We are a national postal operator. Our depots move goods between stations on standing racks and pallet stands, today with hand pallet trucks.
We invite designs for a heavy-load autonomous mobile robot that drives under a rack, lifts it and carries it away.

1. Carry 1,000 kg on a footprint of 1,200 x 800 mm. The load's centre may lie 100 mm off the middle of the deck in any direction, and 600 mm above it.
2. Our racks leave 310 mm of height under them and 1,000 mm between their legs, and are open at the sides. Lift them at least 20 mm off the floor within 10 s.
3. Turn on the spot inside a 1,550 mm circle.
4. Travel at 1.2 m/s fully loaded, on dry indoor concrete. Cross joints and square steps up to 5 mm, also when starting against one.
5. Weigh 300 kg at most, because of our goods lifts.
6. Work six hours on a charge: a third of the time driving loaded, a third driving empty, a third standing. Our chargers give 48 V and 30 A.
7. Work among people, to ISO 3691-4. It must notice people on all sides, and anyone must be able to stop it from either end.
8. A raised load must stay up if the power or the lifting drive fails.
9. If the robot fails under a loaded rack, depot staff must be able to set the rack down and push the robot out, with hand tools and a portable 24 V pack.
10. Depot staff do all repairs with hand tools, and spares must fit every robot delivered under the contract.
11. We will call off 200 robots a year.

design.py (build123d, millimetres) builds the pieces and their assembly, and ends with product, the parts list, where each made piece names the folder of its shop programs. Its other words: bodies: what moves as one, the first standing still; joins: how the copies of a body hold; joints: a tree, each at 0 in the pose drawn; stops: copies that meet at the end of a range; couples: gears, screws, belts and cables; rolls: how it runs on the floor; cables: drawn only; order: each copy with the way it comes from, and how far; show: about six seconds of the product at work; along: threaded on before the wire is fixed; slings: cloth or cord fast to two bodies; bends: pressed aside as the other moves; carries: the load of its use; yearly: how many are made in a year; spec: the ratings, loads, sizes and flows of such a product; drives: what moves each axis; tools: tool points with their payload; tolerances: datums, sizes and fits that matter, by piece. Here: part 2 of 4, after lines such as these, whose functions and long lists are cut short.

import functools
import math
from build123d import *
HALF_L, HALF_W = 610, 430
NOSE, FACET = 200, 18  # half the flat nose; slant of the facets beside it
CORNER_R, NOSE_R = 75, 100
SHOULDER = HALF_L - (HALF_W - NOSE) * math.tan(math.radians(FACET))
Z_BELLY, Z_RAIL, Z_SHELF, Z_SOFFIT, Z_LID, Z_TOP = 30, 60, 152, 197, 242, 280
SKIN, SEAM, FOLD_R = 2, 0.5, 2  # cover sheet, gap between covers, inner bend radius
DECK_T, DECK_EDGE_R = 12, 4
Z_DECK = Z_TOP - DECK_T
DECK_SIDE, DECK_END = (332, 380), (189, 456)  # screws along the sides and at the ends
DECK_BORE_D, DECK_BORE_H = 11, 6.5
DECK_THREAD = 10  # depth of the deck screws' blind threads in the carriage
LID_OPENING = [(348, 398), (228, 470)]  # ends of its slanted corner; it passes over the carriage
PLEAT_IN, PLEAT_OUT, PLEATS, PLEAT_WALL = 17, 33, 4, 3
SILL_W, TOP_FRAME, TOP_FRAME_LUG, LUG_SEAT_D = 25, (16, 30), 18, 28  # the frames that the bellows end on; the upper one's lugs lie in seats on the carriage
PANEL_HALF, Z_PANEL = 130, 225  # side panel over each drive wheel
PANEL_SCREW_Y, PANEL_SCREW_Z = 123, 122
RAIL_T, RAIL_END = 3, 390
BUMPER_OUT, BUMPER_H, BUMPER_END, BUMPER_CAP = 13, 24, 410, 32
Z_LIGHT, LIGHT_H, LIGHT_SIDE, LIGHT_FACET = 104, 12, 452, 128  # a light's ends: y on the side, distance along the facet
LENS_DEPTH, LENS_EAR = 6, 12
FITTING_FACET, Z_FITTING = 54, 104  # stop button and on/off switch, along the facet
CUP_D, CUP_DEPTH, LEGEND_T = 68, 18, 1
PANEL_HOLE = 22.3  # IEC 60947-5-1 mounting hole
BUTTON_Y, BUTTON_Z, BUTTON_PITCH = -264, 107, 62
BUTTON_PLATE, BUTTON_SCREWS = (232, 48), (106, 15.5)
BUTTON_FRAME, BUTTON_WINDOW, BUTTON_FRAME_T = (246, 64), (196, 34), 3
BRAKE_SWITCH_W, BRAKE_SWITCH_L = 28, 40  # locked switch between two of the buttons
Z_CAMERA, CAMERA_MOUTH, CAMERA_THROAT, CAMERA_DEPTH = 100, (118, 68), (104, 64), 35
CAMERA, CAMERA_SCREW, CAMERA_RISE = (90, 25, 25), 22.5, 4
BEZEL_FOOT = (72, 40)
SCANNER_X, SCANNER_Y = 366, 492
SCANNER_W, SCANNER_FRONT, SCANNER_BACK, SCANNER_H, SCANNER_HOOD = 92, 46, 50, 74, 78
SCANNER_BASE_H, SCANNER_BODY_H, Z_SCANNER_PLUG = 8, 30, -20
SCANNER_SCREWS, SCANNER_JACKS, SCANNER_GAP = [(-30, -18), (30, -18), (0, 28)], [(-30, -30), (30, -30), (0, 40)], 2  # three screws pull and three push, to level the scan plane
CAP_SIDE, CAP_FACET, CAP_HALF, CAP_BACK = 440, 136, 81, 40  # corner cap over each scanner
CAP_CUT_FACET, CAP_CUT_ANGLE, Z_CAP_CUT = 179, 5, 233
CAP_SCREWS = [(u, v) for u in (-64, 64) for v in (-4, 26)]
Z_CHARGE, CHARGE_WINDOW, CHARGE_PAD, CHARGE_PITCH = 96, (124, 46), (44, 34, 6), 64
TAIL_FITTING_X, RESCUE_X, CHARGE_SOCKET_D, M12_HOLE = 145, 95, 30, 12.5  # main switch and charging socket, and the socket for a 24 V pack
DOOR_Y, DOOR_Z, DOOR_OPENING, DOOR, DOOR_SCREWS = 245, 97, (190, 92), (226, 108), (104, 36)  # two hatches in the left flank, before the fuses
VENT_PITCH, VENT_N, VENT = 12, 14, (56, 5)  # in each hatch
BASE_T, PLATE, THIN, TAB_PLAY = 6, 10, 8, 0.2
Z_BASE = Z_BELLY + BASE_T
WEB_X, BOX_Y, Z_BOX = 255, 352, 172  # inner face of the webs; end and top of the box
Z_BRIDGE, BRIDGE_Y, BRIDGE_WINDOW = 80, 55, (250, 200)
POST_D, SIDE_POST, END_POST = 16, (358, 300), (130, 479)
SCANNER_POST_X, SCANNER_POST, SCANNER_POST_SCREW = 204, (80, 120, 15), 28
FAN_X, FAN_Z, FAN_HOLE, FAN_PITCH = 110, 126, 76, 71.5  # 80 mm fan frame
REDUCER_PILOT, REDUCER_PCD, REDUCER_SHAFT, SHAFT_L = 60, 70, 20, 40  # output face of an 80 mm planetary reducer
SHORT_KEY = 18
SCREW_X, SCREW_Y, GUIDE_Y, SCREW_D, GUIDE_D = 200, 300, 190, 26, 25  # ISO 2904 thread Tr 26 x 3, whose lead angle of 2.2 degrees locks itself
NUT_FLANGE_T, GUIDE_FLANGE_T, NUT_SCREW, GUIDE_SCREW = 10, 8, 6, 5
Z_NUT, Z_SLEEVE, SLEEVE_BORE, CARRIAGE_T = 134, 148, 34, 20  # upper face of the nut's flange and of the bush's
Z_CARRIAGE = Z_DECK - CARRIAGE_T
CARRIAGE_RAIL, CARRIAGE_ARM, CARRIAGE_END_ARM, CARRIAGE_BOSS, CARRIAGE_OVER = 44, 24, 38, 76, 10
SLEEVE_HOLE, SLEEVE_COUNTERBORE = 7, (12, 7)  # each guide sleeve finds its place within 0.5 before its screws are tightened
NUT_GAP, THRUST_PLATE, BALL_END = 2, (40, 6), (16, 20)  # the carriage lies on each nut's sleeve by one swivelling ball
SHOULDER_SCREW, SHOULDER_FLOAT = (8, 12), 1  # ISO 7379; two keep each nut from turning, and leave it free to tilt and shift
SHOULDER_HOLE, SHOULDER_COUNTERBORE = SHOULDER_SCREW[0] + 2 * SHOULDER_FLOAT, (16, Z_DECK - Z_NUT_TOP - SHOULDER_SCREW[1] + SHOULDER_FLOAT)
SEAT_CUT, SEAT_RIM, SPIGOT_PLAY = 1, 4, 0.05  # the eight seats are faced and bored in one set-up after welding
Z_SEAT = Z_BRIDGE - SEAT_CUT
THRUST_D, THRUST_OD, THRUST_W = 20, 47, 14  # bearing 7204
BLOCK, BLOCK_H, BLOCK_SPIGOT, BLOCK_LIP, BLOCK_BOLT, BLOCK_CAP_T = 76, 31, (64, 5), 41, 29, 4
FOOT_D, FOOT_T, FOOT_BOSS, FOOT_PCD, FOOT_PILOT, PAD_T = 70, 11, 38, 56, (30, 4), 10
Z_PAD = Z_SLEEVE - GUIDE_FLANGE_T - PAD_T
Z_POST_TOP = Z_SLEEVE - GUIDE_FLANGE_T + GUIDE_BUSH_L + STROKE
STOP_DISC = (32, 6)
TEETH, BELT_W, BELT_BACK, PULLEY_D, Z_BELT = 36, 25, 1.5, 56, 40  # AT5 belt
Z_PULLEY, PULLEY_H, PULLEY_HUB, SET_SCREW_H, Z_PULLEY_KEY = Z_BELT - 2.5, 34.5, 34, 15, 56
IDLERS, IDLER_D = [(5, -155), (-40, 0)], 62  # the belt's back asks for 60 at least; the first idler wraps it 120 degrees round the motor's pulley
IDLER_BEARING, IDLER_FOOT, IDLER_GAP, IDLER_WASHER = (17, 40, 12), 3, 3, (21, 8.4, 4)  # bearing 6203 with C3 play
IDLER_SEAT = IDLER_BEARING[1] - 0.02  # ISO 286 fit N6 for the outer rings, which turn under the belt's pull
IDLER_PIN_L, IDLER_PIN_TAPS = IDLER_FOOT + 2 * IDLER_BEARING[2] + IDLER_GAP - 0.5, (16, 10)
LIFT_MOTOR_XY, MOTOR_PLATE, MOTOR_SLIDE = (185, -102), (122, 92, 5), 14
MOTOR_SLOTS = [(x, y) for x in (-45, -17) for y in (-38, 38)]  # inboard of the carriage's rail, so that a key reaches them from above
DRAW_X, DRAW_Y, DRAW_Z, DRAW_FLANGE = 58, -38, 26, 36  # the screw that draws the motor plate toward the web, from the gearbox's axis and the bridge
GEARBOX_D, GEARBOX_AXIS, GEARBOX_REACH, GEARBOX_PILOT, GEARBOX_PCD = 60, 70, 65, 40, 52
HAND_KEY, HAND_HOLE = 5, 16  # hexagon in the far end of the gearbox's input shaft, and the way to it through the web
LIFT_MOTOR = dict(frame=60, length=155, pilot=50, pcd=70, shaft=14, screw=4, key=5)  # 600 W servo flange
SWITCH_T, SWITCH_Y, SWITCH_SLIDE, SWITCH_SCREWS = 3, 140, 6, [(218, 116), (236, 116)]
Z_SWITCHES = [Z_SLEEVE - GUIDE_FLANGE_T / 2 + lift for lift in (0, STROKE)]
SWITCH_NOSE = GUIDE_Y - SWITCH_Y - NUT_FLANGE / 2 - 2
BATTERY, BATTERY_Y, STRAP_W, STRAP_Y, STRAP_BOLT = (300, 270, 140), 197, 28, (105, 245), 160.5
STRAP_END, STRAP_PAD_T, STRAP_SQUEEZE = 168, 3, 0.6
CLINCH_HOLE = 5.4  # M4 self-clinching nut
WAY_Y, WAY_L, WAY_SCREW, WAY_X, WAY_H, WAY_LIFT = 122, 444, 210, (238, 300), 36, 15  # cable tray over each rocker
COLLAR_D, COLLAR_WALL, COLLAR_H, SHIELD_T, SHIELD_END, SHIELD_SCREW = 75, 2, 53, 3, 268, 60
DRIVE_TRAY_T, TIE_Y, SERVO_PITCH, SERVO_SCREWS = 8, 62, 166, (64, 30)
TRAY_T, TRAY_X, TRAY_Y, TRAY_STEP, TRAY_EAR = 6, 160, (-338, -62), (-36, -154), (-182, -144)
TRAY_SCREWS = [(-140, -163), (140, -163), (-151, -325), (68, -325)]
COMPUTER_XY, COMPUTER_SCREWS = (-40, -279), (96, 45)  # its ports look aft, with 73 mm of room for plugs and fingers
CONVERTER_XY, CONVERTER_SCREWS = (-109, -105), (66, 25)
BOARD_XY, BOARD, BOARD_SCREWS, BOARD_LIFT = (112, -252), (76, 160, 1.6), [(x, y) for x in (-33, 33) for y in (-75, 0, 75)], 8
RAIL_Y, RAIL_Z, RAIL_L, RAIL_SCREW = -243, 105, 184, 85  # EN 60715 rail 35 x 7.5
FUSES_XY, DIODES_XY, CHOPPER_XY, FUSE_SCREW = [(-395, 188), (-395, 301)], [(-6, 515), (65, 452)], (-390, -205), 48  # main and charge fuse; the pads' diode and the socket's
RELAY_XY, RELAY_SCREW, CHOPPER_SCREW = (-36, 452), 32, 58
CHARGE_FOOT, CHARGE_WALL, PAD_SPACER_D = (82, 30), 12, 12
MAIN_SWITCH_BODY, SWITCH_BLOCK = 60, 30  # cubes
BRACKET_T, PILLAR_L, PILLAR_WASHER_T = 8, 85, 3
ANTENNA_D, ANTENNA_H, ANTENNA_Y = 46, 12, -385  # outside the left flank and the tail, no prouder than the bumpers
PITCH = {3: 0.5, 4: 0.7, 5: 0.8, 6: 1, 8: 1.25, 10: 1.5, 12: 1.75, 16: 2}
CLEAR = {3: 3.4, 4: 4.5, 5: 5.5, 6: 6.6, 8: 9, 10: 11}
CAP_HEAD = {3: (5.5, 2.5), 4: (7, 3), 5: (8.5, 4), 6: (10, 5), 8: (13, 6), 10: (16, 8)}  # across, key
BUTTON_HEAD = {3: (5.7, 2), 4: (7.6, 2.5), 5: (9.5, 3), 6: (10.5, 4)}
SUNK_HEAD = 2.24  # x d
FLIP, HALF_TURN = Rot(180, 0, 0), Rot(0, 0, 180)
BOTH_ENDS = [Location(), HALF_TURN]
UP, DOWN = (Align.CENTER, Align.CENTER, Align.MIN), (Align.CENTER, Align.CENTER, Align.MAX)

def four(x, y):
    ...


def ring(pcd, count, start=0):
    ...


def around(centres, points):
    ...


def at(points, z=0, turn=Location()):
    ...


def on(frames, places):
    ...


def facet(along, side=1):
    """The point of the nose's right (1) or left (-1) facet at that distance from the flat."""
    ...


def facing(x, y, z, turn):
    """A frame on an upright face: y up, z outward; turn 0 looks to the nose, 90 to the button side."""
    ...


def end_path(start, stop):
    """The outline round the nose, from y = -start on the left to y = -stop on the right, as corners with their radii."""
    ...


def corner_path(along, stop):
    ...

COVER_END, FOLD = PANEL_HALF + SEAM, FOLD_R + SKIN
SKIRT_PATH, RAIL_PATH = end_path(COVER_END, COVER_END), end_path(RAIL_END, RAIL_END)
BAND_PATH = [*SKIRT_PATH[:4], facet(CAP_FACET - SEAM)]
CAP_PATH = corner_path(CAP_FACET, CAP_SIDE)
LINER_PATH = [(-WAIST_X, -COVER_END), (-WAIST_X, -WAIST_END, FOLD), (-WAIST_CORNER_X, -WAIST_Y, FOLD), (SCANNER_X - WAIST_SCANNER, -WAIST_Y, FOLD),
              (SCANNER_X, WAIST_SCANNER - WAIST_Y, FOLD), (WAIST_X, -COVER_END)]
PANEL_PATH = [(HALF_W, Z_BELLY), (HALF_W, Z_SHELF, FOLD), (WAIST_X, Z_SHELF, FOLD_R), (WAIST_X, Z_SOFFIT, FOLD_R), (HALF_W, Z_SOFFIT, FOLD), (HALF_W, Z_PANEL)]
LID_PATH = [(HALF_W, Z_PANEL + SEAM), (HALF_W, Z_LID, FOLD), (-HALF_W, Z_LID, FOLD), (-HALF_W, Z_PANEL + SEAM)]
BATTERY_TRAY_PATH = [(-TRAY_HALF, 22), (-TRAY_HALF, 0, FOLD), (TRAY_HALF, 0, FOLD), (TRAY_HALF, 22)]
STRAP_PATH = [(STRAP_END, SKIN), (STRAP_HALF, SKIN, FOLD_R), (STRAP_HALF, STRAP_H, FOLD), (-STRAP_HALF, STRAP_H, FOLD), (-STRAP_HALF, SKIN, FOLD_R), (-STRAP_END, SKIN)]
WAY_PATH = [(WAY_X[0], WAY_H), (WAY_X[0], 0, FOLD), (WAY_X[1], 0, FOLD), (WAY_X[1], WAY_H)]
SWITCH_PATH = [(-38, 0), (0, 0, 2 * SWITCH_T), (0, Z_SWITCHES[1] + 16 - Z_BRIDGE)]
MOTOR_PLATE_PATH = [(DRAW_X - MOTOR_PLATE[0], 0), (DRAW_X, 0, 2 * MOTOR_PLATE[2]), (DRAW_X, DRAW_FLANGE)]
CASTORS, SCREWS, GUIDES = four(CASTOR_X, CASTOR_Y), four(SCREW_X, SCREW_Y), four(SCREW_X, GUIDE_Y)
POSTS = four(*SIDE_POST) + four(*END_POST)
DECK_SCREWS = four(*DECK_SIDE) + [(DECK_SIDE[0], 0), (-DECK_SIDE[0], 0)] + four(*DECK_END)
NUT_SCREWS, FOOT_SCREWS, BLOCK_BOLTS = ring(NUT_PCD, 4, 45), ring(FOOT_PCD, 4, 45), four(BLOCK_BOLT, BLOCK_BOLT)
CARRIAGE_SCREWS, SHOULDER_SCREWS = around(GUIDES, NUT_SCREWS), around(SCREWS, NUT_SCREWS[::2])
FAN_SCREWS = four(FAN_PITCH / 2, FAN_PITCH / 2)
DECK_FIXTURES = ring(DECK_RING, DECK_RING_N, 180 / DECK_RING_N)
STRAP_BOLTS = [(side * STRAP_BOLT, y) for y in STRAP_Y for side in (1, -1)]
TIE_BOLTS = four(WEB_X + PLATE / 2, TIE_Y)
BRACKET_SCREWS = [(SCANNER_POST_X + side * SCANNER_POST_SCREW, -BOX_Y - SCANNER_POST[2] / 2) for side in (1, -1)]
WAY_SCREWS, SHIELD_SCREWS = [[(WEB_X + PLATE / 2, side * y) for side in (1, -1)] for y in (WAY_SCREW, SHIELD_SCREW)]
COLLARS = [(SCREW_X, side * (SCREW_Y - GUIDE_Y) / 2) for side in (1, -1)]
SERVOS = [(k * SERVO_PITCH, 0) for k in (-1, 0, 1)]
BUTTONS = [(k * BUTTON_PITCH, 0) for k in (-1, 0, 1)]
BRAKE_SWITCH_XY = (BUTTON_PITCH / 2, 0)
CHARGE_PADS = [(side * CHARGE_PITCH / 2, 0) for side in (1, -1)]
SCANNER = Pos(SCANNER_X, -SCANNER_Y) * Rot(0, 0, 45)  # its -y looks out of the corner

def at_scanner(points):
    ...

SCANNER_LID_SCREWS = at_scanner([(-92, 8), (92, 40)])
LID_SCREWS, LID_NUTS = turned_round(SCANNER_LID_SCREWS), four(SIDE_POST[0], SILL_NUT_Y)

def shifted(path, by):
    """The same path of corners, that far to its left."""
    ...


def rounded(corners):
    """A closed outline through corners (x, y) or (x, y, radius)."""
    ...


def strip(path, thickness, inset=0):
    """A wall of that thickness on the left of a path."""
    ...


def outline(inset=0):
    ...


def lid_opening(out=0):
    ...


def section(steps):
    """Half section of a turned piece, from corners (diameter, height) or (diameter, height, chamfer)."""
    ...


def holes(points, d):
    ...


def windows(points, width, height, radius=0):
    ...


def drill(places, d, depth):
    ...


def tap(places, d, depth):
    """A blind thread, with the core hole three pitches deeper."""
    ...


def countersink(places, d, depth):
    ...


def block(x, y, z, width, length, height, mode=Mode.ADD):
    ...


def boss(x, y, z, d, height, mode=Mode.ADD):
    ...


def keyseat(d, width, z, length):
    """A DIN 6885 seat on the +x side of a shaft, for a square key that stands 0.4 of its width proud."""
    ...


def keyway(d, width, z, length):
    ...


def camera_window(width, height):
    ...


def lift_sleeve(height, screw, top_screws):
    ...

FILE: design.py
def make_shoulder_screw():
    """Heights from the shoulder's foot."""
    d, length = SHOULDER_SCREW
    with BuildPart() as part:
        revolve(section([(0, -11), (6, -11, 0.6), (6, 0), (d, 0), (d, length), (13, length), (13, length + 5.5, 0.5), (0, length + 5.5)]), Axis.Z)
        socket(length + 5.5, 4, 3.3)
    return part.part


def make_guide_sleeve():
    return lift_sleeve(Z_CARRIAGE - Z_SLEEVE, GUIDE_SCREW, NUT_SCREWS)


def make_bearing_block():
    with BuildPart() as part:
        with BuildSketch():
            RectangleRounded(BLOCK, BLOCK, 8)
            holes(BLOCK_BOLTS, CLEAR[6])
        extrude(amount=BLOCK_H)
        boss(0, 0, -BLOCK_SPIGOT[1], BLOCK_SPIGOT[0] - SPIGOT_PLAY, BLOCK_SPIGOT[1])
        drill([Pos(0, 0, BLOCK_H)], BLOCK_LIP, BLOCK_H + BLOCK_SPIGOT[1])
        drill([Pos(0, 0, BLOCK_H)], THRUST_OD, 2 * THRUST_W)
        circles = part.edges().filter_by(GeomType.CIRCLE).group_by(Axis.Z)
        chamfer([e for e in circles[-1] if abs(e.radius - THRUST_OD / 2) < 0.01] + [circles[0].sort_by(SortBy.RADIUS)[-1]], 0.5)
    return part.part


def make_bearing_cap():
    with BuildPart() as part:
        with BuildSketch():
            RectangleRounded(BLOCK, BLOCK, 8)
            holes(BLOCK_BOLTS, CLEAR[6])
            holes([(0, 0)], BLOCK_LIP - 1)
        extrude(amount=BLOCK_CAP_T)
    return part.part


def make_inner_ring(bore, outside, width):
    with BuildPart() as part:
        revolve(section([(bore, 0, 0.5), (0.68 * bore + 0.32 * outside, 0), (0.68 * bore + 0.32 * outside, width), (bore, width, 0.5)]), Axis.Z)
    return part.part


def make_outer_ring(bore, outside, width):
    inside = 0.68 * bore + 0.32 * outside + 0.1
    with BuildPart() as part:
        revolve(section([(inside, 0.3), (inside + 6, 0.3), (inside + 6, 0), (outside, 0, 0.5), (outside, width, 0.5), (inside + 6, width), (inside + 6, width - 0.3), (inside, width - 0.3)]), Axis.Z)
    return part.part


def make_lock_nut():
    with BuildPart() as part:
        revolve(section([(THRUST_D, -6), (32, -6), (32, -1.5), (26, 0), (THRUST_D, 0)]), Axis.Z)
        with PolarLocations(16, 4):
            Box(4, 4, 12, mode=Mode.SUBTRACT)
    return part.part


def make_pulley(bore, flanged=True):
    """The screws' pulleys guide the belt; the motor's has no flanges, so that the belt slips off it."""
    rim = Z_BELT - Z_PULLEY - 1
    with BuildPart() as part:
        with BuildSketch(Plane.XY.offset(rim)):
            Circle(PULLEY_D / 2)
            with PolarLocations(PULLEY_D / 2, TEETH):
                Polygon((0.5, -2), (0.5, 2), (-1.2, 1.25), (-1.2, -1.25), align=None, mode=Mode.SUBTRACT)
        extrude(amount=BELT_W + 2)
        if flanged:
            boss(0, 0, 0, PULLEY_D + 6, rim)
            boss(0, 0, rim + BELT_W + 2, PULLEY_D + 6, rim)
        boss(0, 0, 0, PULLEY_HUB, PULLEY_H)
        boss(0, 0, 0, bore, PULLEY_H, Mode.SUBTRACT)
        keyway(bore, 5, 0, PULLEY_H)
        drill([facing(0, -PULLEY_D / 2, SET_SCREW_H, 0)], 5, PULLEY_D / 2)
    return part.part


def belt_side(out):
    """The belt's loop, that far outside the pulleys' tips: round the screws and the motor, and pinched by two idlers."""
    front_right, front_left, rear_right, rear_left = SCREWS
    tip, back = PULLEY_D / 2 + out, out - BELT_BACK - IDLER_D / 2
    wheels = [(Vector(*centre), r) for centre, r in [(front_right, tip), (LIFT_MOTOR_XY, tip), (IDLERS[0], back), (rear_right, tip), (rear_left, tip), (IDLERS[1], back), (front_left, tip)]]
    runs = []
    for (a, ra), (b, rb) in zip(wheels, wheels[1:] + wheels[:1]):
        way = (b - a).normalized().rotate(Axis.Z, math.degrees(math.asin((ra - rb) / (b - a).length)))
        right = Vector(way.Y, -way.X)
        runs.append((a + right * ra, b + right * rb, way))
    with BuildSketch() as sketch:
        with BuildLine():
            for (start, stop, way), (following, *_) in zip(runs, runs[1:] + runs[:1]):
                Line(start, stop)
                TangentArc(stop, following, tangent=way)
        make_face()
    return sketch.sketch


def make_belt():
    with BuildPart() as part:
        with BuildSketch():
            add(belt_side(BELT_BACK))
            add(belt_side(0), mode=Mode.SUBTRACT)
        extrude(amount=BELT_W, dir=(0, 0, 1))
    return part.part


def make_idler_pin():
    """A countersunk screw from under the base plate centres it and draws its foot down."""
    seat, core = IDLER_BEARING[0] - 0.02, round(8 - PITCH[8], 1)
    with BuildPart() as part:
        revolve(section([(core, 0), (32, 0), (32, IDLER_FOOT - 1), (23, IDLER_FOOT - 1), (23, IDLER_FOOT), (seat, IDLER_FOOT), (seat, IDLER_PIN_L, 0.5), (core, IDLER_PIN_L)]), Axis.Z)
        drill([FLIP], 8, IDLER_PIN_TAPS[0])
        drill([Pos(0, 0, IDLER_PIN_L)], 8, IDLER_PIN_TAPS[1])
    return part.part


def make_idler_roller():
    """Its shoulder lies between the two bearings, which hold it both ways."""
    _, outside, width = IDLER_BEARING
    seat, top = IDLER_SEAT, 2 * width + IDLER_GAP
    with BuildPart() as part:
        revolve(section([(seat, 0, 0.5), (IDLER_D, 0, 0.5), (IDLER_D, top, 0.5), (seat, top, 0.5), (seat, width + IDLER_GAP - 0.1), (outside - 4, width + IDLER_GAP - 0.1),
                         (outside - 4, width), (seat, width)]), Axis.Z)
    return part.part


def make_motor_plate():
    """Its upright takes the screw that tensions the belt, and backs the four in the slots."""
    _, width, thickness = MOTOR_PLATE
    with BuildPart() as part:
        extrude(Plane.XZ * strip(MOTOR_PLATE_PATH, thickness), width / 2, both=True)
        with BuildSketch():
            Circle((GEARBOX_PILOT + 0.3) / 2)
            with Locations(*MOTOR_SLOTS):
                SlotCenterToCenter(MOTOR_SLIDE, CLEAR[6])
        extrude(amount=thickness, mode=Mode.SUBTRACT)
        countersink(at(ring(GEARBOX_PCD, 4, 45), 0, FLIP), 5, thickness)
        drill([facing(DRAW_X, DRAW_Y, DRAW_Z, 90)], CLEAR[6], thickness)
    return part.part


GEARBOX = Pos(*LIFT_MOTOR_XY, Z_BRIDGE + MOTOR_PLATE[2])
GEARBOX_INPUT = facing(-GEARBOX_REACH, 0, GEARBOX_AXIS, 90)  # z points into the gearbox


def make_gearbox():
    motor = LIFT_MOTOR
    with BuildPart() as part:
        block((GEARBOX_D / 2 - GEARBOX_REACH) / 2, 0, GEARBOX_AXIS - GEARBOX_D / 2, GEARBOX_D / 2 + GEARBOX_REACH, GEARBOX_D, GEARBOX_D)
        chamfer(part.edges().filter_by(Axis.X), 2)
        boss(0, 0, 0, GEARBOX_D - 1, GEARBOX_AXIS)
        boss(0, 0, -3, GEARBOX_PILOT, 3)
        boss(0, 0, -3, 17.1, GEARBOX_AXIS, Mode.SUBTRACT)
        boss(0, 0, 14, 40.1, 20, Mode.SUBTRACT)
        drill(at(ring(GEARBOX_PCD, 4, 45), 0, FLIP), 5, 10)
        for d, depth in ((motor["pilot"], 4), (28.1, 38), (15.1, GEARBOX_REACH + GEARBOX_D / 2)):
            drill([GEARBOX_INPUT * FLIP], d, depth)
        drill([GEARBOX_INPUT * Pos(0, 0, 38)], 40.1, 8)
        drill(on([GEARBOX_INPUT], at(ring(motor["pcd"], 4, 45), 0, FLIP)), motor["screw"], 11)
    return part.part


def make_gearbox_output():
    shaft = LIFT_MOTOR["shaft"]
    with BuildPart() as part:
        revolve(section([(0, -SHAFT_L), (shaft, -SHAFT_L, 0.5), (shaft, -4), (17, -4), (17, 14.1), (40, 14.1), (40, 33.9), (17, 33.9), (17, GEARBOX_AXIS - 7.6), (0, GEARBOX_AXIS - 7.6)]), Axis.Z)
        keyseat(shaft, 5, Z_PULLEY_KEY - GEARBOX.position.Z, SHORT_KEY)
    return part.part


def make_gearbox_input():
    """It runs right through: with the right side panel off, a long bit lowers the deck by hand."""
    bore, end = LIFT_MOTOR["shaft"], GEARBOX_REACH + GEARBOX_D / 2
    with BuildPart() as part:
        revolve(section([(bore, 6, 0.5), (28, 6), (28, 30.1), (40, 30.1), (40, 37.9), (15, 37.9), (15, end, 0.5), (0, end), (0, 31), (bore, 31)]), Axis.Z)
        socket(end, HAND_KEY, 8)
        keyway(bore, LIFT_MOTOR["key"], 6, 25)
    return part.part


def make_post_foot():
    top, pilot, depth = Z_PAD - Z_SEAT, FOOT_PILOT[0] - SPIGOT_PLAY, FOOT_PILOT[1]
    with BuildPart() as part:
        revolve(section([(CLEAR[8], -depth), (pilot, -depth, 0.5), (pilot, 0), (FOOT_D, 0, 0.5), (FOOT_D, FOOT_T, 0.5), (FOOT_BOSS, FOOT_T), (FOOT_BOSS, top, 0.5),
                         (GUIDE_D + 0.02, top, 0.5), (GUIDE_D + 0.02, FOOT_T), (CLEAR[8], FOOT_T)]), Axis.Z)
        drill(at(FOOT_SCREWS, FOOT_T), CLEAR[6], FOOT_T)
        countersink([Pos(0, 0, -depth) * FLIP], 8, depth + FOOT_T)
    return part.part


def make_guide_post():
    length = Z_POST_TOP - Z_SEAT - FOOT_T
    with BuildPart() as part:
        revolve(section([(0, 0), (GUIDE_D, 0, 1), (GUIDE_D, length, 1), (0, length)]), Axis.Z)
        tap([FLIP], 8, 18)
        tap([Pos(0, 0, length)], 5, 12)
    return part.part


def make_stop_disc():
    with BuildPart() as part:
        Cylinder(STOP_DISC[0] / 2, STOP_DISC[1], align=UP)
        countersink([Pos(0, 0, STOP_DISC[1])], 5, STOP_DISC[1])
    return part.part


def make_flat_ring(outside, bore, thickness):
    with BuildPart() as part:
        with BuildSketch():
            Circle(outside / 2)
            holes([(0, 0)], bore)
        extrude(amount=thickness)
    return part.part


def make_rest_pad():
    return make_flat_ring(FOOT_BOSS + 2, GUIDE_D + 0.4, PAD_T)


def make_switch_bracket():
    """Heights from the bridge; x from the guide post, y from the upright's outer face."""
    with BuildPart() as part:
        extrude(Plane.YZ.offset(-15) * strip(SWITCH_PATH, SWITCH_T), 60)
        block(35, 0, 35, 40, 4 * SWITCH_T, Z_SWITCHES[1], Mode.SUBTRACT)
        with BuildSketch(*[Plane(facing(0, -SWITCH_T, z - Z_BRIDGE, 0)) for z in Z_SWITCHES]):
            SlotCenterToCenter(SWITCH_SLIDE, 12.5, rotation=90)
        extrude(amount=-SWITCH_T, mode=Mode.SUBTRACT)
        drill([Pos(x - SCREW_X, y - SWITCH_Y, SWITCH_T) for x, y in SWITCH_SCREWS], CLEAR[5], SWITCH_T)
    return part.part


def make_limit_switch():
    with BuildPart() as part:
        revolve(section([(0, -32), (8, -32), (12, -26), (12, SWITCH_NOSE), (0, SWITCH_NOSE)]), Axis.Z)
    return part.part


def make_carriage():
    tip, inner = DECK_SIDE[0] + CARRIAGE_ARM / 2, DECK_SIDE[1] - CARRIAGE_ARM / 2
    arm = [(tip, inner, 10), (tip, inner + CARRIAGE_ARM, 10), (SCREW_X, inner + CARRIAGE_END_ARM)]
    with BuildPart() as part:
        with BuildSketch() as ladder:
            with Locations((SCREW_X, 0), (-SCREW_X, 0)):
                RectangleRounded(CARRIAGE_RAIL, 2 * (DECK_END[1] + CARRIAGE_OVER), 8)
            SlotOverall(2 * tip, CARRIAGE_ARM)
            for end in BOTH_ENDS:
                add(end * rounded(arm + [(-x, *rest) for x, *rest in arm[::-1]]))
            fillet([v for v in ladder.vertices() if abs(abs(v.X) - SCREW_X) < CARRIAGE_RAIL and abs(v.Y) < DECK_END[1]], 15)
            with Locations(*SCREWS, *GUIDES):
                Circle(CARRIAGE_BOSS / 2)
            holes(GUIDES, SLEEVE_BORE)
            holes(SCREWS, BALL_END[0])
            holes(CARRIAGE_SCREWS, SLEEVE_HOLE)
            holes(SHOULDER_SCREWS, SHOULDER_HOLE)
        extrude(amount=CARRIAGE_T)
        drill(at(CARRIAGE_SCREWS, CARRIAGE_T), *SLEEVE_COUNTERBORE)
        drill(at(SHOULDER_SCREWS, CARRIAGE_T), *SHOULDER_COUNTERBORE)
        drill(at(DECK_SCREWS, CARRIAGE_T), LUG_SEAT_D, SKIN)
        tap(at(DECK_SCREWS, CARRIAGE_T - SKIN), 6, DECK_THREAD)
    return part.part


def make_deck():
    with BuildPart() as part:
        extrude(outline(), DECK_T)
        fillet(part.edges().group_by(Axis.Z)[-1], DECK_EDGE_R)
        drill(at(DECK_SCREWS, DECK_T), CLEAR[6], DECK_T)
        drill(at(DECK_SCREWS, DECK_T), DECK_BORE_D, DECK_BORE_H)
        drill(at(DECK_FIXTURES, DECK_T), 6, DECK_T)
    return part.part


def make_bellows():
    """It shuts the carriage in, and leaves only the 26 mm between lid and deck to a finger."""
    height = Z_DECK - Z_LID - 2 * SKIN
    folds = [(height * k / (2 * PLEATS), (PLEAT_IN, PLEAT_OUT - PLEAT_WALL)[k % 2]) for k in range(2 * PLEATS + 1)]
    with BuildPart() as part:
        loft([Pos(0, 0, z) * lid_opening(out + PLEAT_WALL) for z, out in folds], ruled=True)
        loft([Pos(0, 0, z) * lid_opening(out) for z, out in folds], ruled=True, mode=Mode.SUBTRACT)
    return part.part


def make_bellows_sill():
    with BuildPart() as part:
        with BuildSketch():
            add(lid_opening(SILL_W))
            add(lid_opening(), mode=Mode.SUBTRACT)
            holes(POSTS, CLEAR[5])
            holes(LID_NUTS, CLEAR[4])
        extrude(amount=SKIN)
    return part.part


def make_bellows_frame():
    """The deck's screws clamp its lugs to the carriage."""
    inside, outside = TOP_FRAME
    (side, _), (_, end) = LID_OPENING
    with BuildPart() as part:
        with BuildSketch():
            add(lid_opening(outside))
            add(lid_opening(inside), mode=Mode.SUBTRACT)
            for x, y in DECK_SCREWS:
                root = (math.copysign(side + inside, x), y) if abs(x) == DECK_SIDE[0] else (x, math.copysign(end + inside, y))
                SlotCenterPoint((Vector(x, y) + Vector(root)) / 2, root, TOP_FRAME_LUG)
            holes(DECK_SCREWS, CLEAR[6])
        extrude(amount=SKIN)
    return part.part


# ---- Covers: each end is a welded shell of skirt, shelf, liner, soffit and band
STOP_AT, KNOB_AT = [facing(*facet(FITTING_FACET, side), Z_FITTING, side * FACET) for side in (1, -1)]
BUTTONS_AT, CAMERA_AT, CHARGE_AT = facing(HALF_W, BUTTON_Y, BUTTON_Z, 90), facing(0, -HALF_L, Z_CAMERA, 0), facing(0, -HALF_L, Z_CHARGE, 0)
FLANK_AT = facing(-HALF_W, ANTENNA_Y, BUTTON_Z, -90)
DOORS = [facing(-HALF_W, y, DOOR_Z, -90) for y in (-DOOR_Y, DOOR_Y)]
MAIN_SWITCH_AT, CHARGE_SOCKET_AT, RESCUE_AT = [facing(x, HALF_L, Z_FITTING, 180) for x in (-TAIL_FITTING_X, TAIL_FITTING_X, RESCUE_X)]


def skirt():
    """What nose and tail share: the step over the bumper, two slots for the lights and the stop button's hole."""
    with BuildPart() as part:
        extrude(Pos(0, 0, Z_BELLY) * strip(SKIRT_PATH, SKIN), Z_SHELF - Z_BELLY)
        block(0, 1 - RAIL_END - HALF_L, Z_BELLY, 3 * HALF_W, 2 * HALF_L, Z_RAIL + 1 - Z_BELLY, Mode.SUBTRACT)
        slot = Pos(0, 0, Z_LIGHT) * strip(corner_path(LIGHT_FACET, LIGHT_SIDE), 3 * SKIN, -SKIN)
        for side in (slot, slot.mirror(Plane.YZ)):
            extrude(side, LIGHT_H / 2 + SEAM, both=True, mode=Mode.SUBTRACT)
        drill([STOP_AT], CUP_D + TAB_PLAY, 2 * SKIN)
    return part.part


def doorway():
    with BuildSketch() as sketch:
        RectangleRounded(*DOOR_OPENING, 6)
        with Locations(*four(*DOOR_SCREWS)):
            Circle(CLINCH_HOLE / 2)
    return sketch.sketch


def make_front_skirt():
    with BuildPart() as part:
        add(skirt())
        extrude(DOORS[0] * doorway(), -SKIN, mode=Mode.SUBTRACT)
        drill([KNOB_AT], PANEL_HOLE, SKIN)
        drill([FLANK_AT], M12_HOLE, SKIN)
        extrude(CAMERA_AT * camera_window(*CAMERA_MOUTH), -SKIN, mode=Mode.SUBTRACT)
        with BuildSketch(Plane(BUTTONS_AT)):
            RectangleRounded(BUTTON_PLATE[0] + 2 * SEAM, BUTTON_PLATE[1] + 2 * SEAM, 4 + SEAM)
        extrude(amount=-SKIN, mode=Mode.SUBTRACT)
    return part.part


def make_rear_skirt():
    """Drawn where the front skirt stands, and turned half round."""
    with BuildPart() as part:
        add(skirt())
        extrude(HALF_TURN * DOORS[1] * doorway(), -SKIN, mode=Mode.SUBTRACT)
        drill([KNOB_AT, HALF_TURN * RESCUE_AT], M12_HOLE, SKIN)  # second antenna, and the socket for a 24 V pack
        drill([HALF_TURN * MAIN_SWITCH_AT], CUP_D + TAB_PLAY, SKIN)
        drill([HALF_TURN * CHARGE_SOCKET_AT], CHARGE_SOCKET_D + 0.5, SKIN)
        with BuildSketch(Plane(CHARGE_AT)):
            RectangleRounded(*CHARGE_WINDOW, 6)
        extrude(amount=-SKIN, mode=Mode.SUBTRACT)
    return part.part


def ledge():
    """Floor or ceiling of the scanning slot, from the liner out to the skin."""
    outer, inner = shifted(SKIRT_PATH, SKIN), shifted(LINER_PATH, SKIN)
    return rounded(outer + [(inner[-1][0], -COVER_END)] + inner[-2::-1])


def make_shelf():
    sides, ends = four(*SIDE_POST)[:2], four(*END_POST)[:2]
    with BuildPart() as part:
        with BuildSketch():
            add(ledge())
            with Locations(*[(x + math.copysign(15, x), y) for x, y in sides]):
                SlotCenterToCenter(30, 20)
            with Locations(*[(x, y - 15) for x, y in ends]):
                SlotCenterToCenter(30, 20, rotation=90)
            holes(sides + ends, CLEAR[5])
        extrude(amount=SKIN)
    return part.part


def make_liner():
    with BuildPart() as part:
        extrude(strip(LINER_PATH, SKIN), Z_SOFFIT - Z_SHELF)
    return part.part


def make_soffit():
    with BuildPart() as part:
        with BuildSketch():
            add(ledge())
            add(strip(corner_path(CAP_FACET - SEAM, CAP_SIDE - SEAM), SKIN + 1), mode=Mode.SUBTRACT)
            with Locations(SCANNER * Pos(0, SCANNER_HOOD / 2 + 3)):
                RectangleRounded(SCANNER_W + 4, 16, 3, align=UP[1:])
                RectangleRounded(SCANNER_W + 4, 3 * SCANNER_W, 20, align=DOWN[1:], mode=Mode.SUBTRACT)
        extrude(amount=SKIN)
    return part.part


def make_nose_band():
    with BuildPart() as part:
        extrude(strip(BAND_PATH, SKIN), Z_LID - Z_SOFFIT)
    return part.part


def make_side_band():
    with BuildPart() as part:
        with BuildSketch():
            Rectangle(CAP_SIDE - SEAM - COVER_END, Z_LID - Z_SOFFIT, align=Align.MIN)
        extrude(amount=SKIN)
    return part.part


def make_side_panel():
    with BuildPart() as part:
        extrude(Plane.XZ * strip(PANEL_PATH, SKIN), PANEL_HALF, both=True)
        drill([facing(HALF_W, side * PANEL_SCREW_Y, PANEL_SCREW_Z, 90) for side in (1, -1)], CLEAR[5], SKIN)
    return part.part


def make_cap_wall():
    centre = Vector(HALF_W - CORNER_R, CORNER_R * math.tan(math.radians(45 - FACET / 2)) - SHOULDER)
    start, inward = Vector(*facet(CAP_CUT_FACET)), Vector(0, 10).rotate(Axis.Z, FACET)
    stop = centre + Vector(2 * CORNER_R, 0).rotate(Axis.Z, -CAP_CUT_ANGLE)
    with BuildPart() as part:
        extrude(strip(CAP_PATH, SKIN), Z_LID - Z_SOFFIT)
        with BuildSketch():
            Polygon(centre, start + inward, start - inward, (stop.X, -HALF_L), stop, align=None)
        extrude(amount=Z_CAP_CUT - Z_SOFFIT, dir=(0, 0, 1), mode=Mode.SUBTRACT)
    return part.part


def cap_field(gap):
    with BuildSketch() as sketch:
        with Locations(SCANNER * Pos(0, CAP_BACK + gap)):
            RectangleRounded(2 * (CAP_HALF + gap), 4 * CAP_HALF, 6 + gap, align=DOWN[1:])
    return sketch.sketch


def make_cap_top():
    with BuildPart() as part:
        with BuildSketch():
            add(outline(SKIN))
            add(cap_field(-SEAM), mode=Mode.INTERSECT)
            holes(at_scanner(CAP_SCREWS), CLEAR[4])
        extrude(amount=SKIN)
    return part.part

def make_lid():
    """A rim round the bellows: with the deck off, the whole inside lies open."""
    with BuildPart() as part:
        with BuildSketch(Plane.XY.offset(Z_LID - SKIN)):
            add(outline(SKIN + SEAM))
            for end in BOTH_ENDS:
                add(end * cap_field(SEAM), mode=Mode.SUBTRACT)
            windows([(HALF_W, 0), (-HALF_W, 0)], 2 * FOLD, 2 * PANEL_HALF)
            windows(four(HALF_W, PANEL_HALF + 1.25), 2 * (FOLD + SKIN), 2.5)
        extrude(amount=SKIN)
        extrude(Plane.XZ * strip(LID_PATH, SKIN), PANEL_HALF, both=True)
        extrude(Pos(0, 0, Z_LID) * lid_opening(), -SKIN, mode=Mode.SUBTRACT)
        drill(at(LID_SCREWS + POSTS, Z_LID), CLEAR[5], SKIN)
        drill(at(LID_NUTS, Z_LID), CLINCH_HOLE, SKIN)
    return part.part


def make_fuse_hatch():
    """It comes off with the deck loaded, and its slots let the cooling air out."""
    with BuildPart() as part:
        with BuildSketch():
            RectangleRounded(*DOOR, 8)
            holes(four(*DOOR_SCREWS), CLEAR[4])
            with GridLocations(VENT_PITCH, 0, VENT_N, 1):
                SlotOverall(*VENT, rotation=90, mode=Mode.SUBTRACT)
        extrude(amount=SKIN)
    return part.part


def make_stop_cup():
    with BuildPart() as part:
        revolve(section([(PANEL_HOLE, -CUP_DEPTH - SKIN), (CUP_D, -CUP_DEPTH - SKIN, 1), (CUP_D, 0), (CUP_D - 2 * SKIN, 0, 0.8), (CUP_D - 2 * SKIN, -CUP_DEPTH), (PANEL_HOLE, -CUP_DEPTH)]), Axis.Z)
    return part.part


def make_button_plate():
    with BuildPart() as part:
        with BuildSketch():
            RectangleRounded(*BUTTON_PLATE, 4)
            holes(BUTTONS + [BRAKE_SWITCH_XY], PANEL_HOLE)
            holes(four(*BUTTON_SCREWS), CLEAR[3])
        extrude(amount=SKIN)
    return part.part


def make_button_frame():
    with BuildPart() as part:
        with BuildSketch():
            RectangleRounded(*BUTTON_FRAME, 4)
            windows([(0, 0)], *BUTTON_WINDOW, 6)
            holes(four(*BUTTON_SCREWS), 3)
        extrude(amount=BUTTON_FRAME_T)
    return part.part


def make_light_lens():
    with BuildPart() as part:
        with BuildSketch():
            add(strip(corner_path(LIGHT_FACET + 0.8 * SKIN, LIGHT_SIDE + 0.8 * SKIN), SKIN))
            add(strip(corner_path(LIGHT_FACET - LENS_EAR, LIGHT_SIDE - LENS_EAR), LENS_DEPTH - SKIN, SKIN))
        extrude(amount=LIGHT_H / 2, both=True)
    return part.part


def make_light_strip():
    with BuildPart() as part:
        extrude(strip(corner_path(LIGHT_FACET, LIGHT_SIDE), 3, LENS_DEPTH), 5, both=True)
    return part.part


def bumper_length(path):
    """A length of the switching edge."""
    half, corners = BUMPER_H / 2, [Vector(*corner[:2]) for corner in path]
    start = Plane(corners[0], x_dir=(corners[1] - corners[0]).normalized().rotate(Axis.Z, -90), z_dir=corners[0] - corners[1])
    with BuildPart() as part:
        with BuildLine() as line:
            FilletPolyline(*corners, radius=[corner[2] for corner in path[1:-1]]) if len(path) > 2 else Line(*corners)
        with BuildSketch(start):
            add(rounded([(0, -half), (BUMPER_OUT, 2 - half, 7), (BUMPER_OUT, half - 2, 7), (0, half)]))
        sweep(path=line.line)
    return part.part


def make_bumper():
    return bumper_length(end_path(BUMPER_END + BUMPER_CAP + SEAM, BUMPER_END + BUMPER_CAP + SEAM))


def make_bumper_cap():
    return bumper_length([(0, -BUMPER_CAP / 2), (0, BUMPER_CAP / 2)])


def make_camera_bezel():
    """Depths from the nose's outer face, heights from the window's middle."""
    front, throat, floor = -SKIN - SEAM, -SKIN - CAMERA_DEPTH, Z_BASE - Z_CAMERA
    with BuildPart() as part:
        loft([Pos(0, 0, front) * camera_window(*[size + 5 for size in CAMERA_MOUTH]), Pos(0, 0, throat - 3) * camera_window(*[size + 5 for size in CAMERA_THROAT])])
        block(0, CAMERA_RISE, throat - CAMERA[2] - 4, CAMERA[0] + 7, CAMERA[1] + 7, CAMERA[2] + 3)
        for side in (1, -1):
            block(side * 46, (floor - 14) / 2, -BEZEL_FOOT[1] - 10, 6, -floor - 14, 30)
            block(side * (BEZEL_FOOT[0] - 9), floor + 2.5, -BEZEL_FOOT[1] - 10, 40, 5, 30)
        loft([Pos(0, 0, front) * camera_window(*CAMERA_MOUTH), Pos(0, 0, throat) * camera_window(*CAMERA_THROAT)], mode=Mode.SUBTRACT)
        with BuildSketch(Plane.XY.offset(throat)):
            with Locations((0, CAMERA_RISE)):
                SlotOverall(CAMERA[0] + 1, CAMERA[1] + 1)
        extrude(amount=-CAMERA[2], mode=Mode.SUBTRACT)
        drill(at([(CAMERA_SCREW, CAMERA_RISE), (-CAMERA_SCREW, CAMERA_RISE)], throat - CAMERA[2]), CLEAR[3], 4)
        drill(at([(36, CAMERA_RISE)], throat - CAMERA[2]), 13, 4)
        drill([Pos(side * BEZEL_FOOT[0], floor + 5, -BEZEL_FOOT[1]) * Rot(-90, 0, 0) for side in (1, -1)], CLEAR[5], 5)
    return part.part


def make_camera():
    with BuildPart() as part:
        with BuildSketch():
            SlotOverall(*CAMERA[:2])
        extrude(amount=CAMERA[2])
        chamfer(part.edges().group_by(Axis.Z)[-1], 1)
        drill(at([(-30, 0), (-15, 0), (20, 0), (33, 0)], CAMERA[2]), 10, 1)
        drill(at([(CAMERA_SCREW, 0), (-CAMERA_SCREW, 0)], 0, FLIP), 3, 6)
    return part.part


def make_charge_block():
    """Depths from the tail's outer face, heights from the window's middle."""
    front, floor = -SKIN - SEAM - 1, Z_BASE - Z_CHARGE
    with BuildPart() as part:
        block(0, (floor + 30) / 2, front - CHARGE_WALL, CHARGE_WINDOW[0] + 16, 30 - floor, CHARGE_WALL)
        block(0, floor + 2.5, -CHARGE_FOOT[1] - 12, 2 * CHARGE_FOOT[0] + 24, 5, CHARGE_FOOT[1] + 12 + front)
        with BuildSketch(Plane.YZ.offset(-2.5)):
            Polygon((floor + 5, front - CHARGE_WALL), (25, front - CHARGE_WALL), (floor + 5, -CHARGE_FOOT[1] - 12), align=None)
        extrude(amount=5, dir=(1, 0, 0))
        with BuildSketch(Plane.XY.offset(front)):
            with Locations(*CHARGE_PADS):
                RectangleRounded(CHARGE_PAD[0] + 0.6, CHARGE_PAD[1] + 0.6, 4.3)
        extrude(amount=-CHARGE_PAD[2], mode=Mode.SUBTRACT)
        drill(at(CHARGE_PADS, front), PAD_SPACER_D + 0.4, CHARGE_WALL)
        drill([Pos(side * CHARGE_FOOT[0], floor + 5, -CHARGE_FOOT[1]) * Rot(-90, 0, 0) for side in (1, -1)], CLEAR[5], 5)
    return part.part


def make_charge_pad():
    with BuildPart() as part:
        with BuildSketch():
            RectangleRounded(*CHARGE_PAD[:2], 4)
        extrude(amount=-CHARGE_PAD[2])
        countersink([Location()], 6, CHARGE_PAD[2])
    return part.part


def make_scanner_bracket():
    """It stands on the frame's scanner post, apart from the covers."""
    inner, outer, back = SCANNER_POST_X - SCANNER_POST[0] / 2 - 2, SCANNER_POST_X + SCANNER_POST[0] / 2 + 2, 4 - BOX_Y
    flank, nose = SCANNER_LID_SCREWS[1][1] + 14, SCANNER_LID_SCREWS[0][0] - 20
    with BuildPart() as part:
        with BuildSketch():
            add(rounded([(inner, back, 6), (inner, flank, 10), (nose, -SHOULDER, 20), (nose, -HALF_L), (HALF_W, -HALF_L), (HALF_W, flank), (SCANNER_X - 40, flank, 30), (outer, back, 6)]))
            add(outline(SKIN + 3), mode=Mode.INTERSECT)
            holes(at_scanner([(-22, 118)]), 64)
            holes(at_scanner(CAP_SCREWS), 4)
            holes(SCANNER_LID_SCREWS, 5)
            holes(at_scanner(SCANNER_JACKS), 6)
        extrude(amount=BRACKET_T)
        countersink(at(at_scanner(SCANNER_SCREWS), BRACKET_T), 5, BRACKET_T)
        countersink(at(BRACKET_SCREWS, BRACKET_T), 8, BRACKET_T)
    return part.part


# ---- Sensors and controls
SCANNER_SOCKETS = [facing(x, SCANNER_BACK, Z_SCANNER_PLUG, 180) for x in (-14, 14)]
MAIN_SWITCH_STUDS = [Pos(-MAIN_SWITCH_BODY / 2, y, -40) * Rot(0, -90, 0) for y in (14, -14)]


def scanner_plan():
    half = SCANNER_W / 2
    return rounded([(-half, SCANNER_BACK, 4), (-half, 12 - SCANNER_FRONT), (12 - half, -SCANNER_FRONT), (half - 12, -SCANNER_FRONT), (half, 12 - SCANNER_FRONT), (half, SCANNER_BACK, 4)])


def make_scanner_base():
    with BuildPart() as part:
        extrude(scanner_plan(), -SCANNER_BASE_H)
        with Locations(*SCANNER_SCREWS):
            Cylinder(6, 14, align=DOWN)
        drill(at(SCANNER_SCREWS), 5, 12)
    return part.part


def make_scanner_head():
    neck = -SCANNER_BODY_H
    with BuildPart() as part:
        extrude(Pos(0, 0, -SCANNER_BASE_H) * scanner_plan(), SCANNER_BASE_H - SCANNER_BODY_H)
        revolve(section([(0, neck), (SCANNER_HOOD - 12, neck), (SCANNER_HOOD - 12, neck - 5), (SCANNER_HOOD - 8, neck - 6), (SCANNER_HOOD - 2, 13 - SCANNER_H), (SCANNER_HOOD + 4, 12 - SCANNER_H),
                         (SCANNER_HOOD + 4, 6 - SCANNER_H, 1), (SCANNER_HOOD - 2, 6 - SCANNER_H), (SCANNER_HOOD - 2, -SCANNER_H, 2.5), (0, -SCANNER_H)]), Axis.Z)
        drill(at(SCANNER_SCREWS), 12, 14)
        drill([facing(x, -SCANNER_FRONT, -18, 0) for x in (16, 24)], 4, 0.5)
        with Locations(*SCANNER_SOCKETS):
            Cylinder(7, 10, align=UP)
    return part.part


def make_antenna():
    with BuildPart() as part:
        revolve(section([(0, -16), (12, -16), (12, 0), (ANTENNA_D, 0), (ANTENNA_D - 4, ANTENNA_H, 3), (0, ANTENNA_H)]), Axis.Z)
    return part.part


def make_stop_button():
    with BuildPart() as part:
        revolve(section([(0, -26), (22, -26), (22, 0), (30, 0), (30, 5), (36, 7), (38, 16), (33, 21), (22, 22.5), (21, 22), (16, 22), (15, 23), (0, 23)]), Axis.Z)
        with PolarLocations(20.5, 12):
            with Locations((0, 0, 8)):
                Cylinder(2.2, 14, align=UP, mode=Mode.SUBTRACT)
    return part.part


def make_stop_legend():
    d, height = CUP_D - 2 * SKIN - 0.4, CUP_DEPTH - 1
    with BuildPart() as part:
        revolve(section([(PANEL_HOLE, 0), (d, 0, 0.5), (d, height), (d - 2 * LEGEND_T, height), (d - 2 * LEGEND_T, LEGEND_T), (PANEL_HOLE, LEGEND_T)]), Axis.Z)
    return part.part


def make_charge_socket():
    d = CHARGE_SOCKET_D
    with BuildPart() as part:
        revolve(section([(0, -45), (d - 3, -45), (d - 3, -20), (d, -20), (d, 0), (d + 12, 0), (d + 12, 3), (d + 8, 3), (d + 8, 12, 2), (0, 12)]), Axis.Z)
    return part.part


def make_rescue_socket():
    with BuildPart() as part:
        revolve(section([(0, -16), (12, -16), (12, 0), (18, 0), (18, 3), (16, 3), (16, 11, 1), (0, 11)]), Axis.Z)
    return part.part


def make_switch_knob():
    with BuildPart() as part:
        revolve(section([(0, -12), (22, -12), (22, 0), (42, 0), (42, 6), (40, 6), (40, 7), (41, 7), (41, 17, 2), (0, 17)]), Axis.Z)
    return part.part


def make_switch_block():
    with BuildPart() as part:
        block(0, 0, -SWITCH_BLOCK, SWITCH_BLOCK, SWITCH_BLOCK, SWITCH_BLOCK)
        chamfer(part.edges().filter_by(Axis.Z), 2)
        drill([Location()], 22, 12)
    return part.part


def make_main_switch():
    """Its two M8 studs stand on one side, under their boots."""
    with BuildPart() as part:
        block(0, 0, -MAIN_SWITCH_BODY, MAIN_SWITCH_BODY, MAIN_SWITCH_BODY, MAIN_SWITCH_BODY)
        chamfer(part.edges().filter_by(Axis.Z), 4)
        with Locations(*MAIN_SWITCH_STUDS):
            Cylinder(10, 16, align=UP)
        drill([Location()], 22, 12)
    return part.part


def make_main_switch_handle():
    """The hole takes a padlock."""
    with BuildPart() as part:
        revolve(section([(0, -12), (22, -12), (22, 0), (52, 0), (52, 5, 1), (0, 5)]), Axis.Z)
        block(0, 0, 5, 12, 46, 15)
        drill([facing(6, 14, 12, 90)], 7, 12)
    return part.part


def make_brake_switch_lock():
    with BuildPart() as part:
        revolve(section([(0, -12), (22, -12), (22, 0), (BRAKE_SWITCH_W, 0), (BRAKE_SWITCH_W, 8, 1), (0, 8)]), Axis.Z)
        block(0, 0, 6, 2, 9, 2, Mode.SUBTRACT)
    return part.part


def make_brake_switch():
    with BuildPart() as part:
        block(0, 0, -BRAKE_SWITCH_L, BRAKE_SWITCH_W, BRAKE_SWITCH_W, BRAKE_SWITCH_L)
        chamfer(part.edges().filter_by(Axis.Z), 2)
        drill([Location()], 22, 12)
    return part.part


def make_push_button():
    with BuildPart() as part:
        revolve(section([(0, -28), (16, -28), (16, -20), (22, -20), (22, 0), (30, 0), (30, 1), (27, 2.5), (19, 2.5), (19, -2), (0, -2)]), Axis.Z)
    return part.part


def make_button_cap():
    with BuildPart() as part:
        revolve(section([(0, -2), (19, -2), (19, 2, 0.6), (0, 2)]), Axis.Z)
    return part.part


# ---- Carriers for the electrics
def make_drive_tray():
    """It also ties the tops of the two webs together."""
    with BuildPart() as part:
        with BuildSketch() as plan:
            Rectangle(2 * WEB_X, 100)
            with Locations((WEB_X + 2, 0), (-WEB_X - 2, 0)):
                RectangleRounded(26, 2 * TIE_Y + 24, 4)
            fillet([v for v in plan.vertices() if abs(abs(v.Y) - 50) < 0.01], 8)
            holes(TIE_BOLTS, CLEAR[6])
            holes(around(SERVOS, four(*SERVO_SCREWS)), 4)
        extrude(amount=DRIVE_TRAY_T)
    return part.part


def make_electronics_tray():
    front, back = TRAY_Y
    with BuildPart() as part:
        with BuildSketch():
            add(rounded([(-TRAY_X, front, 5), (TRAY_X, front, 5), (TRAY_X, TRAY_STEP[1], 5), (*TRAY_STEP, 5), (TRAY_STEP[0], back, 5),
                         (TRAY_EAR[0], back, 5), (*TRAY_EAR, 5), (-TRAY_X, TRAY_EAR[1], 5)]))
            holes(TRAY_SCREWS, CLEAR[5])
            holes(around([COMPUTER_XY], four(*COMPUTER_SCREWS)) + around([CONVERTER_XY], four(*CONVERTER_SCREWS)), 4)
            holes(around([BOARD_XY], BOARD_SCREWS), 3)
        extrude(amount=TRAY_T)
    return part.part


def make_battery_tray():
    with BuildPart() as part:
        extrude(Plane.YZ * strip(BATTERY_TRAY_PATH, SKIN), BATTERY[0] / 2, both=True)
        with BuildSketch():
            with Locations(*[(0, y - BATTERY_Y) for y in STRAP_Y]):
                RectangleRounded(2 * STRAP_PATH[0][0], STRAP_W, 4)
        extrude(amount=SKIN)
        drill([Pos(x, y - BATTERY_Y, SKIN) for x, y in STRAP_BOLTS], CLEAR[6], SKIN)
        with BuildSketch():
            RectangleRounded(200, 160, 20)
        extrude(amount=SKIN, mode=Mode.SUBTRACT)
    return part.part


def make_battery_strap():
    with BuildPart() as part:
        extrude(Plane.XZ * strip(STRAP_PATH, SKIN), STRAP_W / 2, both=True)
        drill(at([(STRAP_BOLT, 0), (-STRAP_BOLT, 0)], SKIN), CLEAR[6], SKIN)
    return part.part


def make_strap_pad():
    with BuildPart() as part:
        with BuildSketch():
            RectangleRounded(BATTERY[0] - 20, STRAP_W - 2, 3)
        extrude(amount=-STRAP_PAD_T)
    return part.part


def make_cable_tray():
    """It keeps the harness off the lift's sleeves, the rocker and the tyre; cable ties go through its slots."""
    with BuildPart() as part:
        extrude(Plane.XZ * strip(WAY_PATH, SKIN), WAY_L / 2, both=True)
        drill(at(WAY_SCREWS, SKIN), CLEAR[5], SKIN)
        with BuildSketch():
            with Locations((sum(WAY_X) / 2, 0)):
                with GridLocations(18, 100, 3, 4):
                    SlotOverall(10, 4, rotation=90)
        extrude(amount=SKIN, mode=Mode.SUBTRACT)
    return part.part


def make_harness_guide():
    """A collar stands on it round each of the two sleeves; the leads pass between these, and are tied to its slots."""
    inner = SCREW_X - COLLAR_D / 2
    with BuildPart() as part:
        with BuildSketch():
            with Locations(*COLLARS):
                Circle(COLLAR_D / 2 + 4)
            with Locations(((inner + SHIELD_END) / 2, 0)):
                RectangleRounded(SHIELD_END - inner, 2 * SHIELD_SCREW + 20, 6)
            holes(COLLARS, COLLAR_D - 2 * COLLAR_WALL)
            holes(SHIELD_SCREWS, CLEAR[5])
            with Locations((SCREW_X, 0)):
                with GridLocations(54, 32, 2, 2):
                    SlotOverall(10, 4, mode=Mode.SUBTRACT)
        extrude(amount=SHIELD_T)
    return part.part


def make_sleeve_collar():
    return make_flat_ring(COLLAR_D, COLLAR_D - 2 * COLLAR_WALL, COLLAR_H)


def make_io_board():
    with BuildPart() as part:
        with BuildSketch():
            RectangleRounded(*BOARD[:2], 3)
            holes(BOARD_SCREWS, 3.2)
        extrude(amount=BOARD[2])
    return part.part


# ---- Bought electrics
def sockets(places, width, height, depth=8):
    with Locations(*places):
        Box(width, height, depth, align=UP)


def flange(points, margin, thickness, screw):
    xs, ys = zip(*points)
    with BuildSketch() as plan:
        RectangleRounded(2 * (max(xs) + margin[0]), 2 * (max(ys) + margin[1]), 3)
        holes(points, CLEAR[screw])
    extrude(plan.sketch, thickness)


BATTERY_SOCKETS = [facing(x, BATTERY[1] / 2, 118, 180) for x in (-95, -45, 5, 95)]  # minus, plus, minus for the charger, CAN
SERVO_SOCKETS = [facing(x, -40, 22, 0) for x in (-42, -14, 14, 42)]  # supply, motor and brake, encoder, CAN and safe torque off
COMPUTER_SOCKETS = [facing(22 * k, 58, 26, 180) for k in range(-3, 4)]
CONVERTER_SOCKETS = [facing(-58, 14, 20, -90), facing(58, 14, 20, 90), facing(-58, -14, 20, -90)]  # 48 V in, 24 V out, remote on and off
FUSE_STUDS, RELAY_STUDS = at([(-26, 0), (26, 0)], 20), at([(-12, 0), (12, 0), (0, 15)], 58)
DIODE_SOCKET, CHOPPER_SOCKET = Pos(0, 0, 20), Pos(19, -35, 42)


def make_battery():
    with BuildPart() as part:
        block(0, 0, 0, *BATTERY)
        chamfer(part.edges(), 2.5)
        sockets(BATTERY_SOCKETS, 24, 22)
        for side in (1, -1):
            block(side * 90, -20, BATTERY[2] - 12, 30, 90, 12, Mode.SUBTRACT)
    return part.part


def make_servo_drive():
    with BuildPart() as part:
        flange(four(*SERVO_SCREWS), (5, 10), 3, 4)
        block(0, 0, 3, 116, 80, 33)
        sockets(SERVO_SOCKETS, 22, 14)
        for k in range(-4, 5):
            block(12 * k, 0, 32, 5, 80, 4, Mode.SUBTRACT)
    return part.part


def make_computer():
    with BuildPart() as part:
        flange(four(*COMPUTER_SCREWS), (6, 13), 3, 4)
        block(0, 0, 3, 176, 116, 55)
        sockets(COMPUTER_SOCKETS, 15, 13)
        for k in range(-8, 9):
            block(10 * k, 0, 46, 6, 116, 12, Mode.SUBTRACT)
    return part.part


def make_converter():
    with BuildPart() as part:
        flange(four(*CONVERTER_SCREWS), (6, 10), 3, 4)
        block(0, 0, 3, 116, 70, 32)
        sockets(CONVERTER_SOCKETS, 12, 12, 5)
        for k in range(-2, 3):
            block(0, 12 * k, 30, 116, 6, 5, Mode.SUBTRACT)
    return part.part


def make_fuse_holder():
    with BuildPart() as part:
        flange([(FUSE_SCREW, 0), (-FUSE_SCREW, 0)], (8, 18), 5, 5)
        block(0, 0, 5, 78, 32, 15)
        block(0, 0, 20, 28, 20, 10)
        with Locations(*FUSE_STUDS):
            Cylinder(7, 8, align=UP)
    return part.part


def make_blocking_diode():
    with BuildPart() as part:
        flange([(FUSE_SCREW, 0), (-FUSE_SCREW, 0)], (8, 18), 5, 5)
        block(0, 0, 5, 78, 32, 15)
        with Locations(*FUSE_STUDS):
            Cylinder(7, 8, align=UP)
        sockets([DIODE_SOCKET], 10, 8)
    return part.part


def make_brake_chopper():
    """Its resistor is bolted to the base plate, which takes the heat."""
    with BuildPart() as part:
        flange([(0, CHOPPER_SCREW), (0, -CHOPPER_SCREW)], (30, 7), 5, 5)
        block(0, 0, 5, 56, 100, 37)
        for k in range(-2, 1):
            block(10 * k, 0, 32, 5, 100, 10, Mode.SUBTRACT)
        sockets([CHOPPER_SOCKET], 14, 20)
    return part.part


def make_charge_contactor():
    with BuildPart() as part:
        flange([(RELAY_SCREW, 0), (-RELAY_SCREW, 0)], (8, 14), 5, 5)
        boss(0, 0, 0, 46, 58)
        with Locations(*RELAY_STUDS):
            Cylinder(5, 8, align=UP)
    return part.part


def make_fan():
    with BuildPart() as part:
        flange(FAN_SCREWS, (4.25, 4.25), 25, 4)
        boss(0, 0, 3, FAN_HOLE, 22, Mode.SUBTRACT)
        with PolarLocations(26, 4):
            Cylinder(11, 3, align=UP, mode=Mode.SUBTRACT)
        boss(0, 0, 3, 30, 20)
        with PolarLocations(24, 7):
            with Locations((0, 0, 14)):
                Box(24, 18, 1.2, rotation=(35, 0, 0))
    return part.part


def make_sounder():
    with BuildPart() as part:
        flange(FAN_SCREWS, (4.25, 4.25), 5, 4)
        revolve(section([(0, 5), (76, 5), (70, 26), (64, 26), (24, 12), (0, 16)]), Axis.Z)
    return part.part


def make_device_rail():
    with BuildPart() as part:
        extrude(Plane.YZ * strip([(-17.5, 6.5), (-13.5, 6.5), (-13.5, 0), (13.5, 0), (13.5, 6.5), (17.5, 6.5)], 1), RAIL_L / 2, both=True)
        drill(at([(RAIL_SCREW, 0), (-RAIL_SCREW, 0)], 1), CLEAR[5], 1)
    return part.part


def make_rail_device(width, height, depth, fuses=0):
    """A housing with its clip round the rail's lips. Its terminals are spring clamps or plugs on top, and its fuses pull out of the front."""
    with BuildPart() as part:
        block(0, 0, 4, width, height, depth - 22)
        block(0, 0, 4, width, height - 30, depth - 4)
        block(0, 0, 4, width, 33, 3.5, Mode.SUBTRACT)
        block(0, 0, 6.5, width, 35, 1, Mode.SUBTRACT)
        for k in range(fuses):
            block(width * ((k + 0.5) / fuses - 0.5), 0, depth, 9, 30, 4)
    return part.part


# ---- Fasteners
def socket(z, key, depth):
    with BuildSketch(Plane.XY.offset(z)) as hexagon:
        RegularPolygon(key / 2, 6, major_radius=False)
    extrude(hexagon.sketch, -depth, mode=Mode.SUBTRACT)


@functools.cache
def make_screw(standard, d, length):
    shank = [(0, -length), (d, -length, 0.1 * d)]
    with BuildPart() as part:
        if standard == "ISO4762":
            head, key = CAP_HEAD[d]
            revolve(section(shank + [(d, 0), (head, 0), (head, d, 0.08 * d), (0, d)]), Axis.Z)
            socket(d, key, 0.55 * d)
        elif standard == "ISO7380":
            head, key = BUTTON_HEAD[d]
            revolve(section(shank + [(d, 0), (head, 0), (head, 0.08 * d), (0.85 * head, 0.3 * d), (1.3 * key, 0.55 * d), (0, 0.55 * d)]), Axis.Z)
            socket(0.55 * d, key, 0.33 * d)
        elif standard == "ISO10642":
            revolve(section(shank + [(d, (1 - SUNK_HEAD) * d / 2), (SUNK_HEAD * d, 0), (0, 0)]), Axis.Z)
            socket(0, 0.62 * d, 0.44 * d)
        else:
            revolve(section(shank + [(d, 0), (0, 0)]), Axis.Z)
            socket(0, d / 2, 0.47 * d)
    return part.part


def make_nut(d, across, height):
    with BuildPart() as part:
        with BuildSketch():
            RegularPolygon(across / 2, 6, major_radius=False)
            holes([(0, 0)], d)
        extrude(amount=height)
    return part.part


def make_pillar(d, across, length, stud):
    with BuildPart() as part:
        with BuildSketch():
            RegularPolygon(across / 2, 6, major_radius=False)
        extrude(amount=length)
        boss(0, 0, -stud, d, stud)
        drill([Pos(0, 0, length)], d, min(length - 1.5, 12))
    return part.part


def make_clinch_nut():
    with BuildPart() as part:
        revolve(section([(4, -0.9), (CLINCH_HOLE, -0.9), (CLINCH_HOLE, 0), (7.9, 0), (7.9, 2), (4, 2)]), Axis.Z)
    return part.part
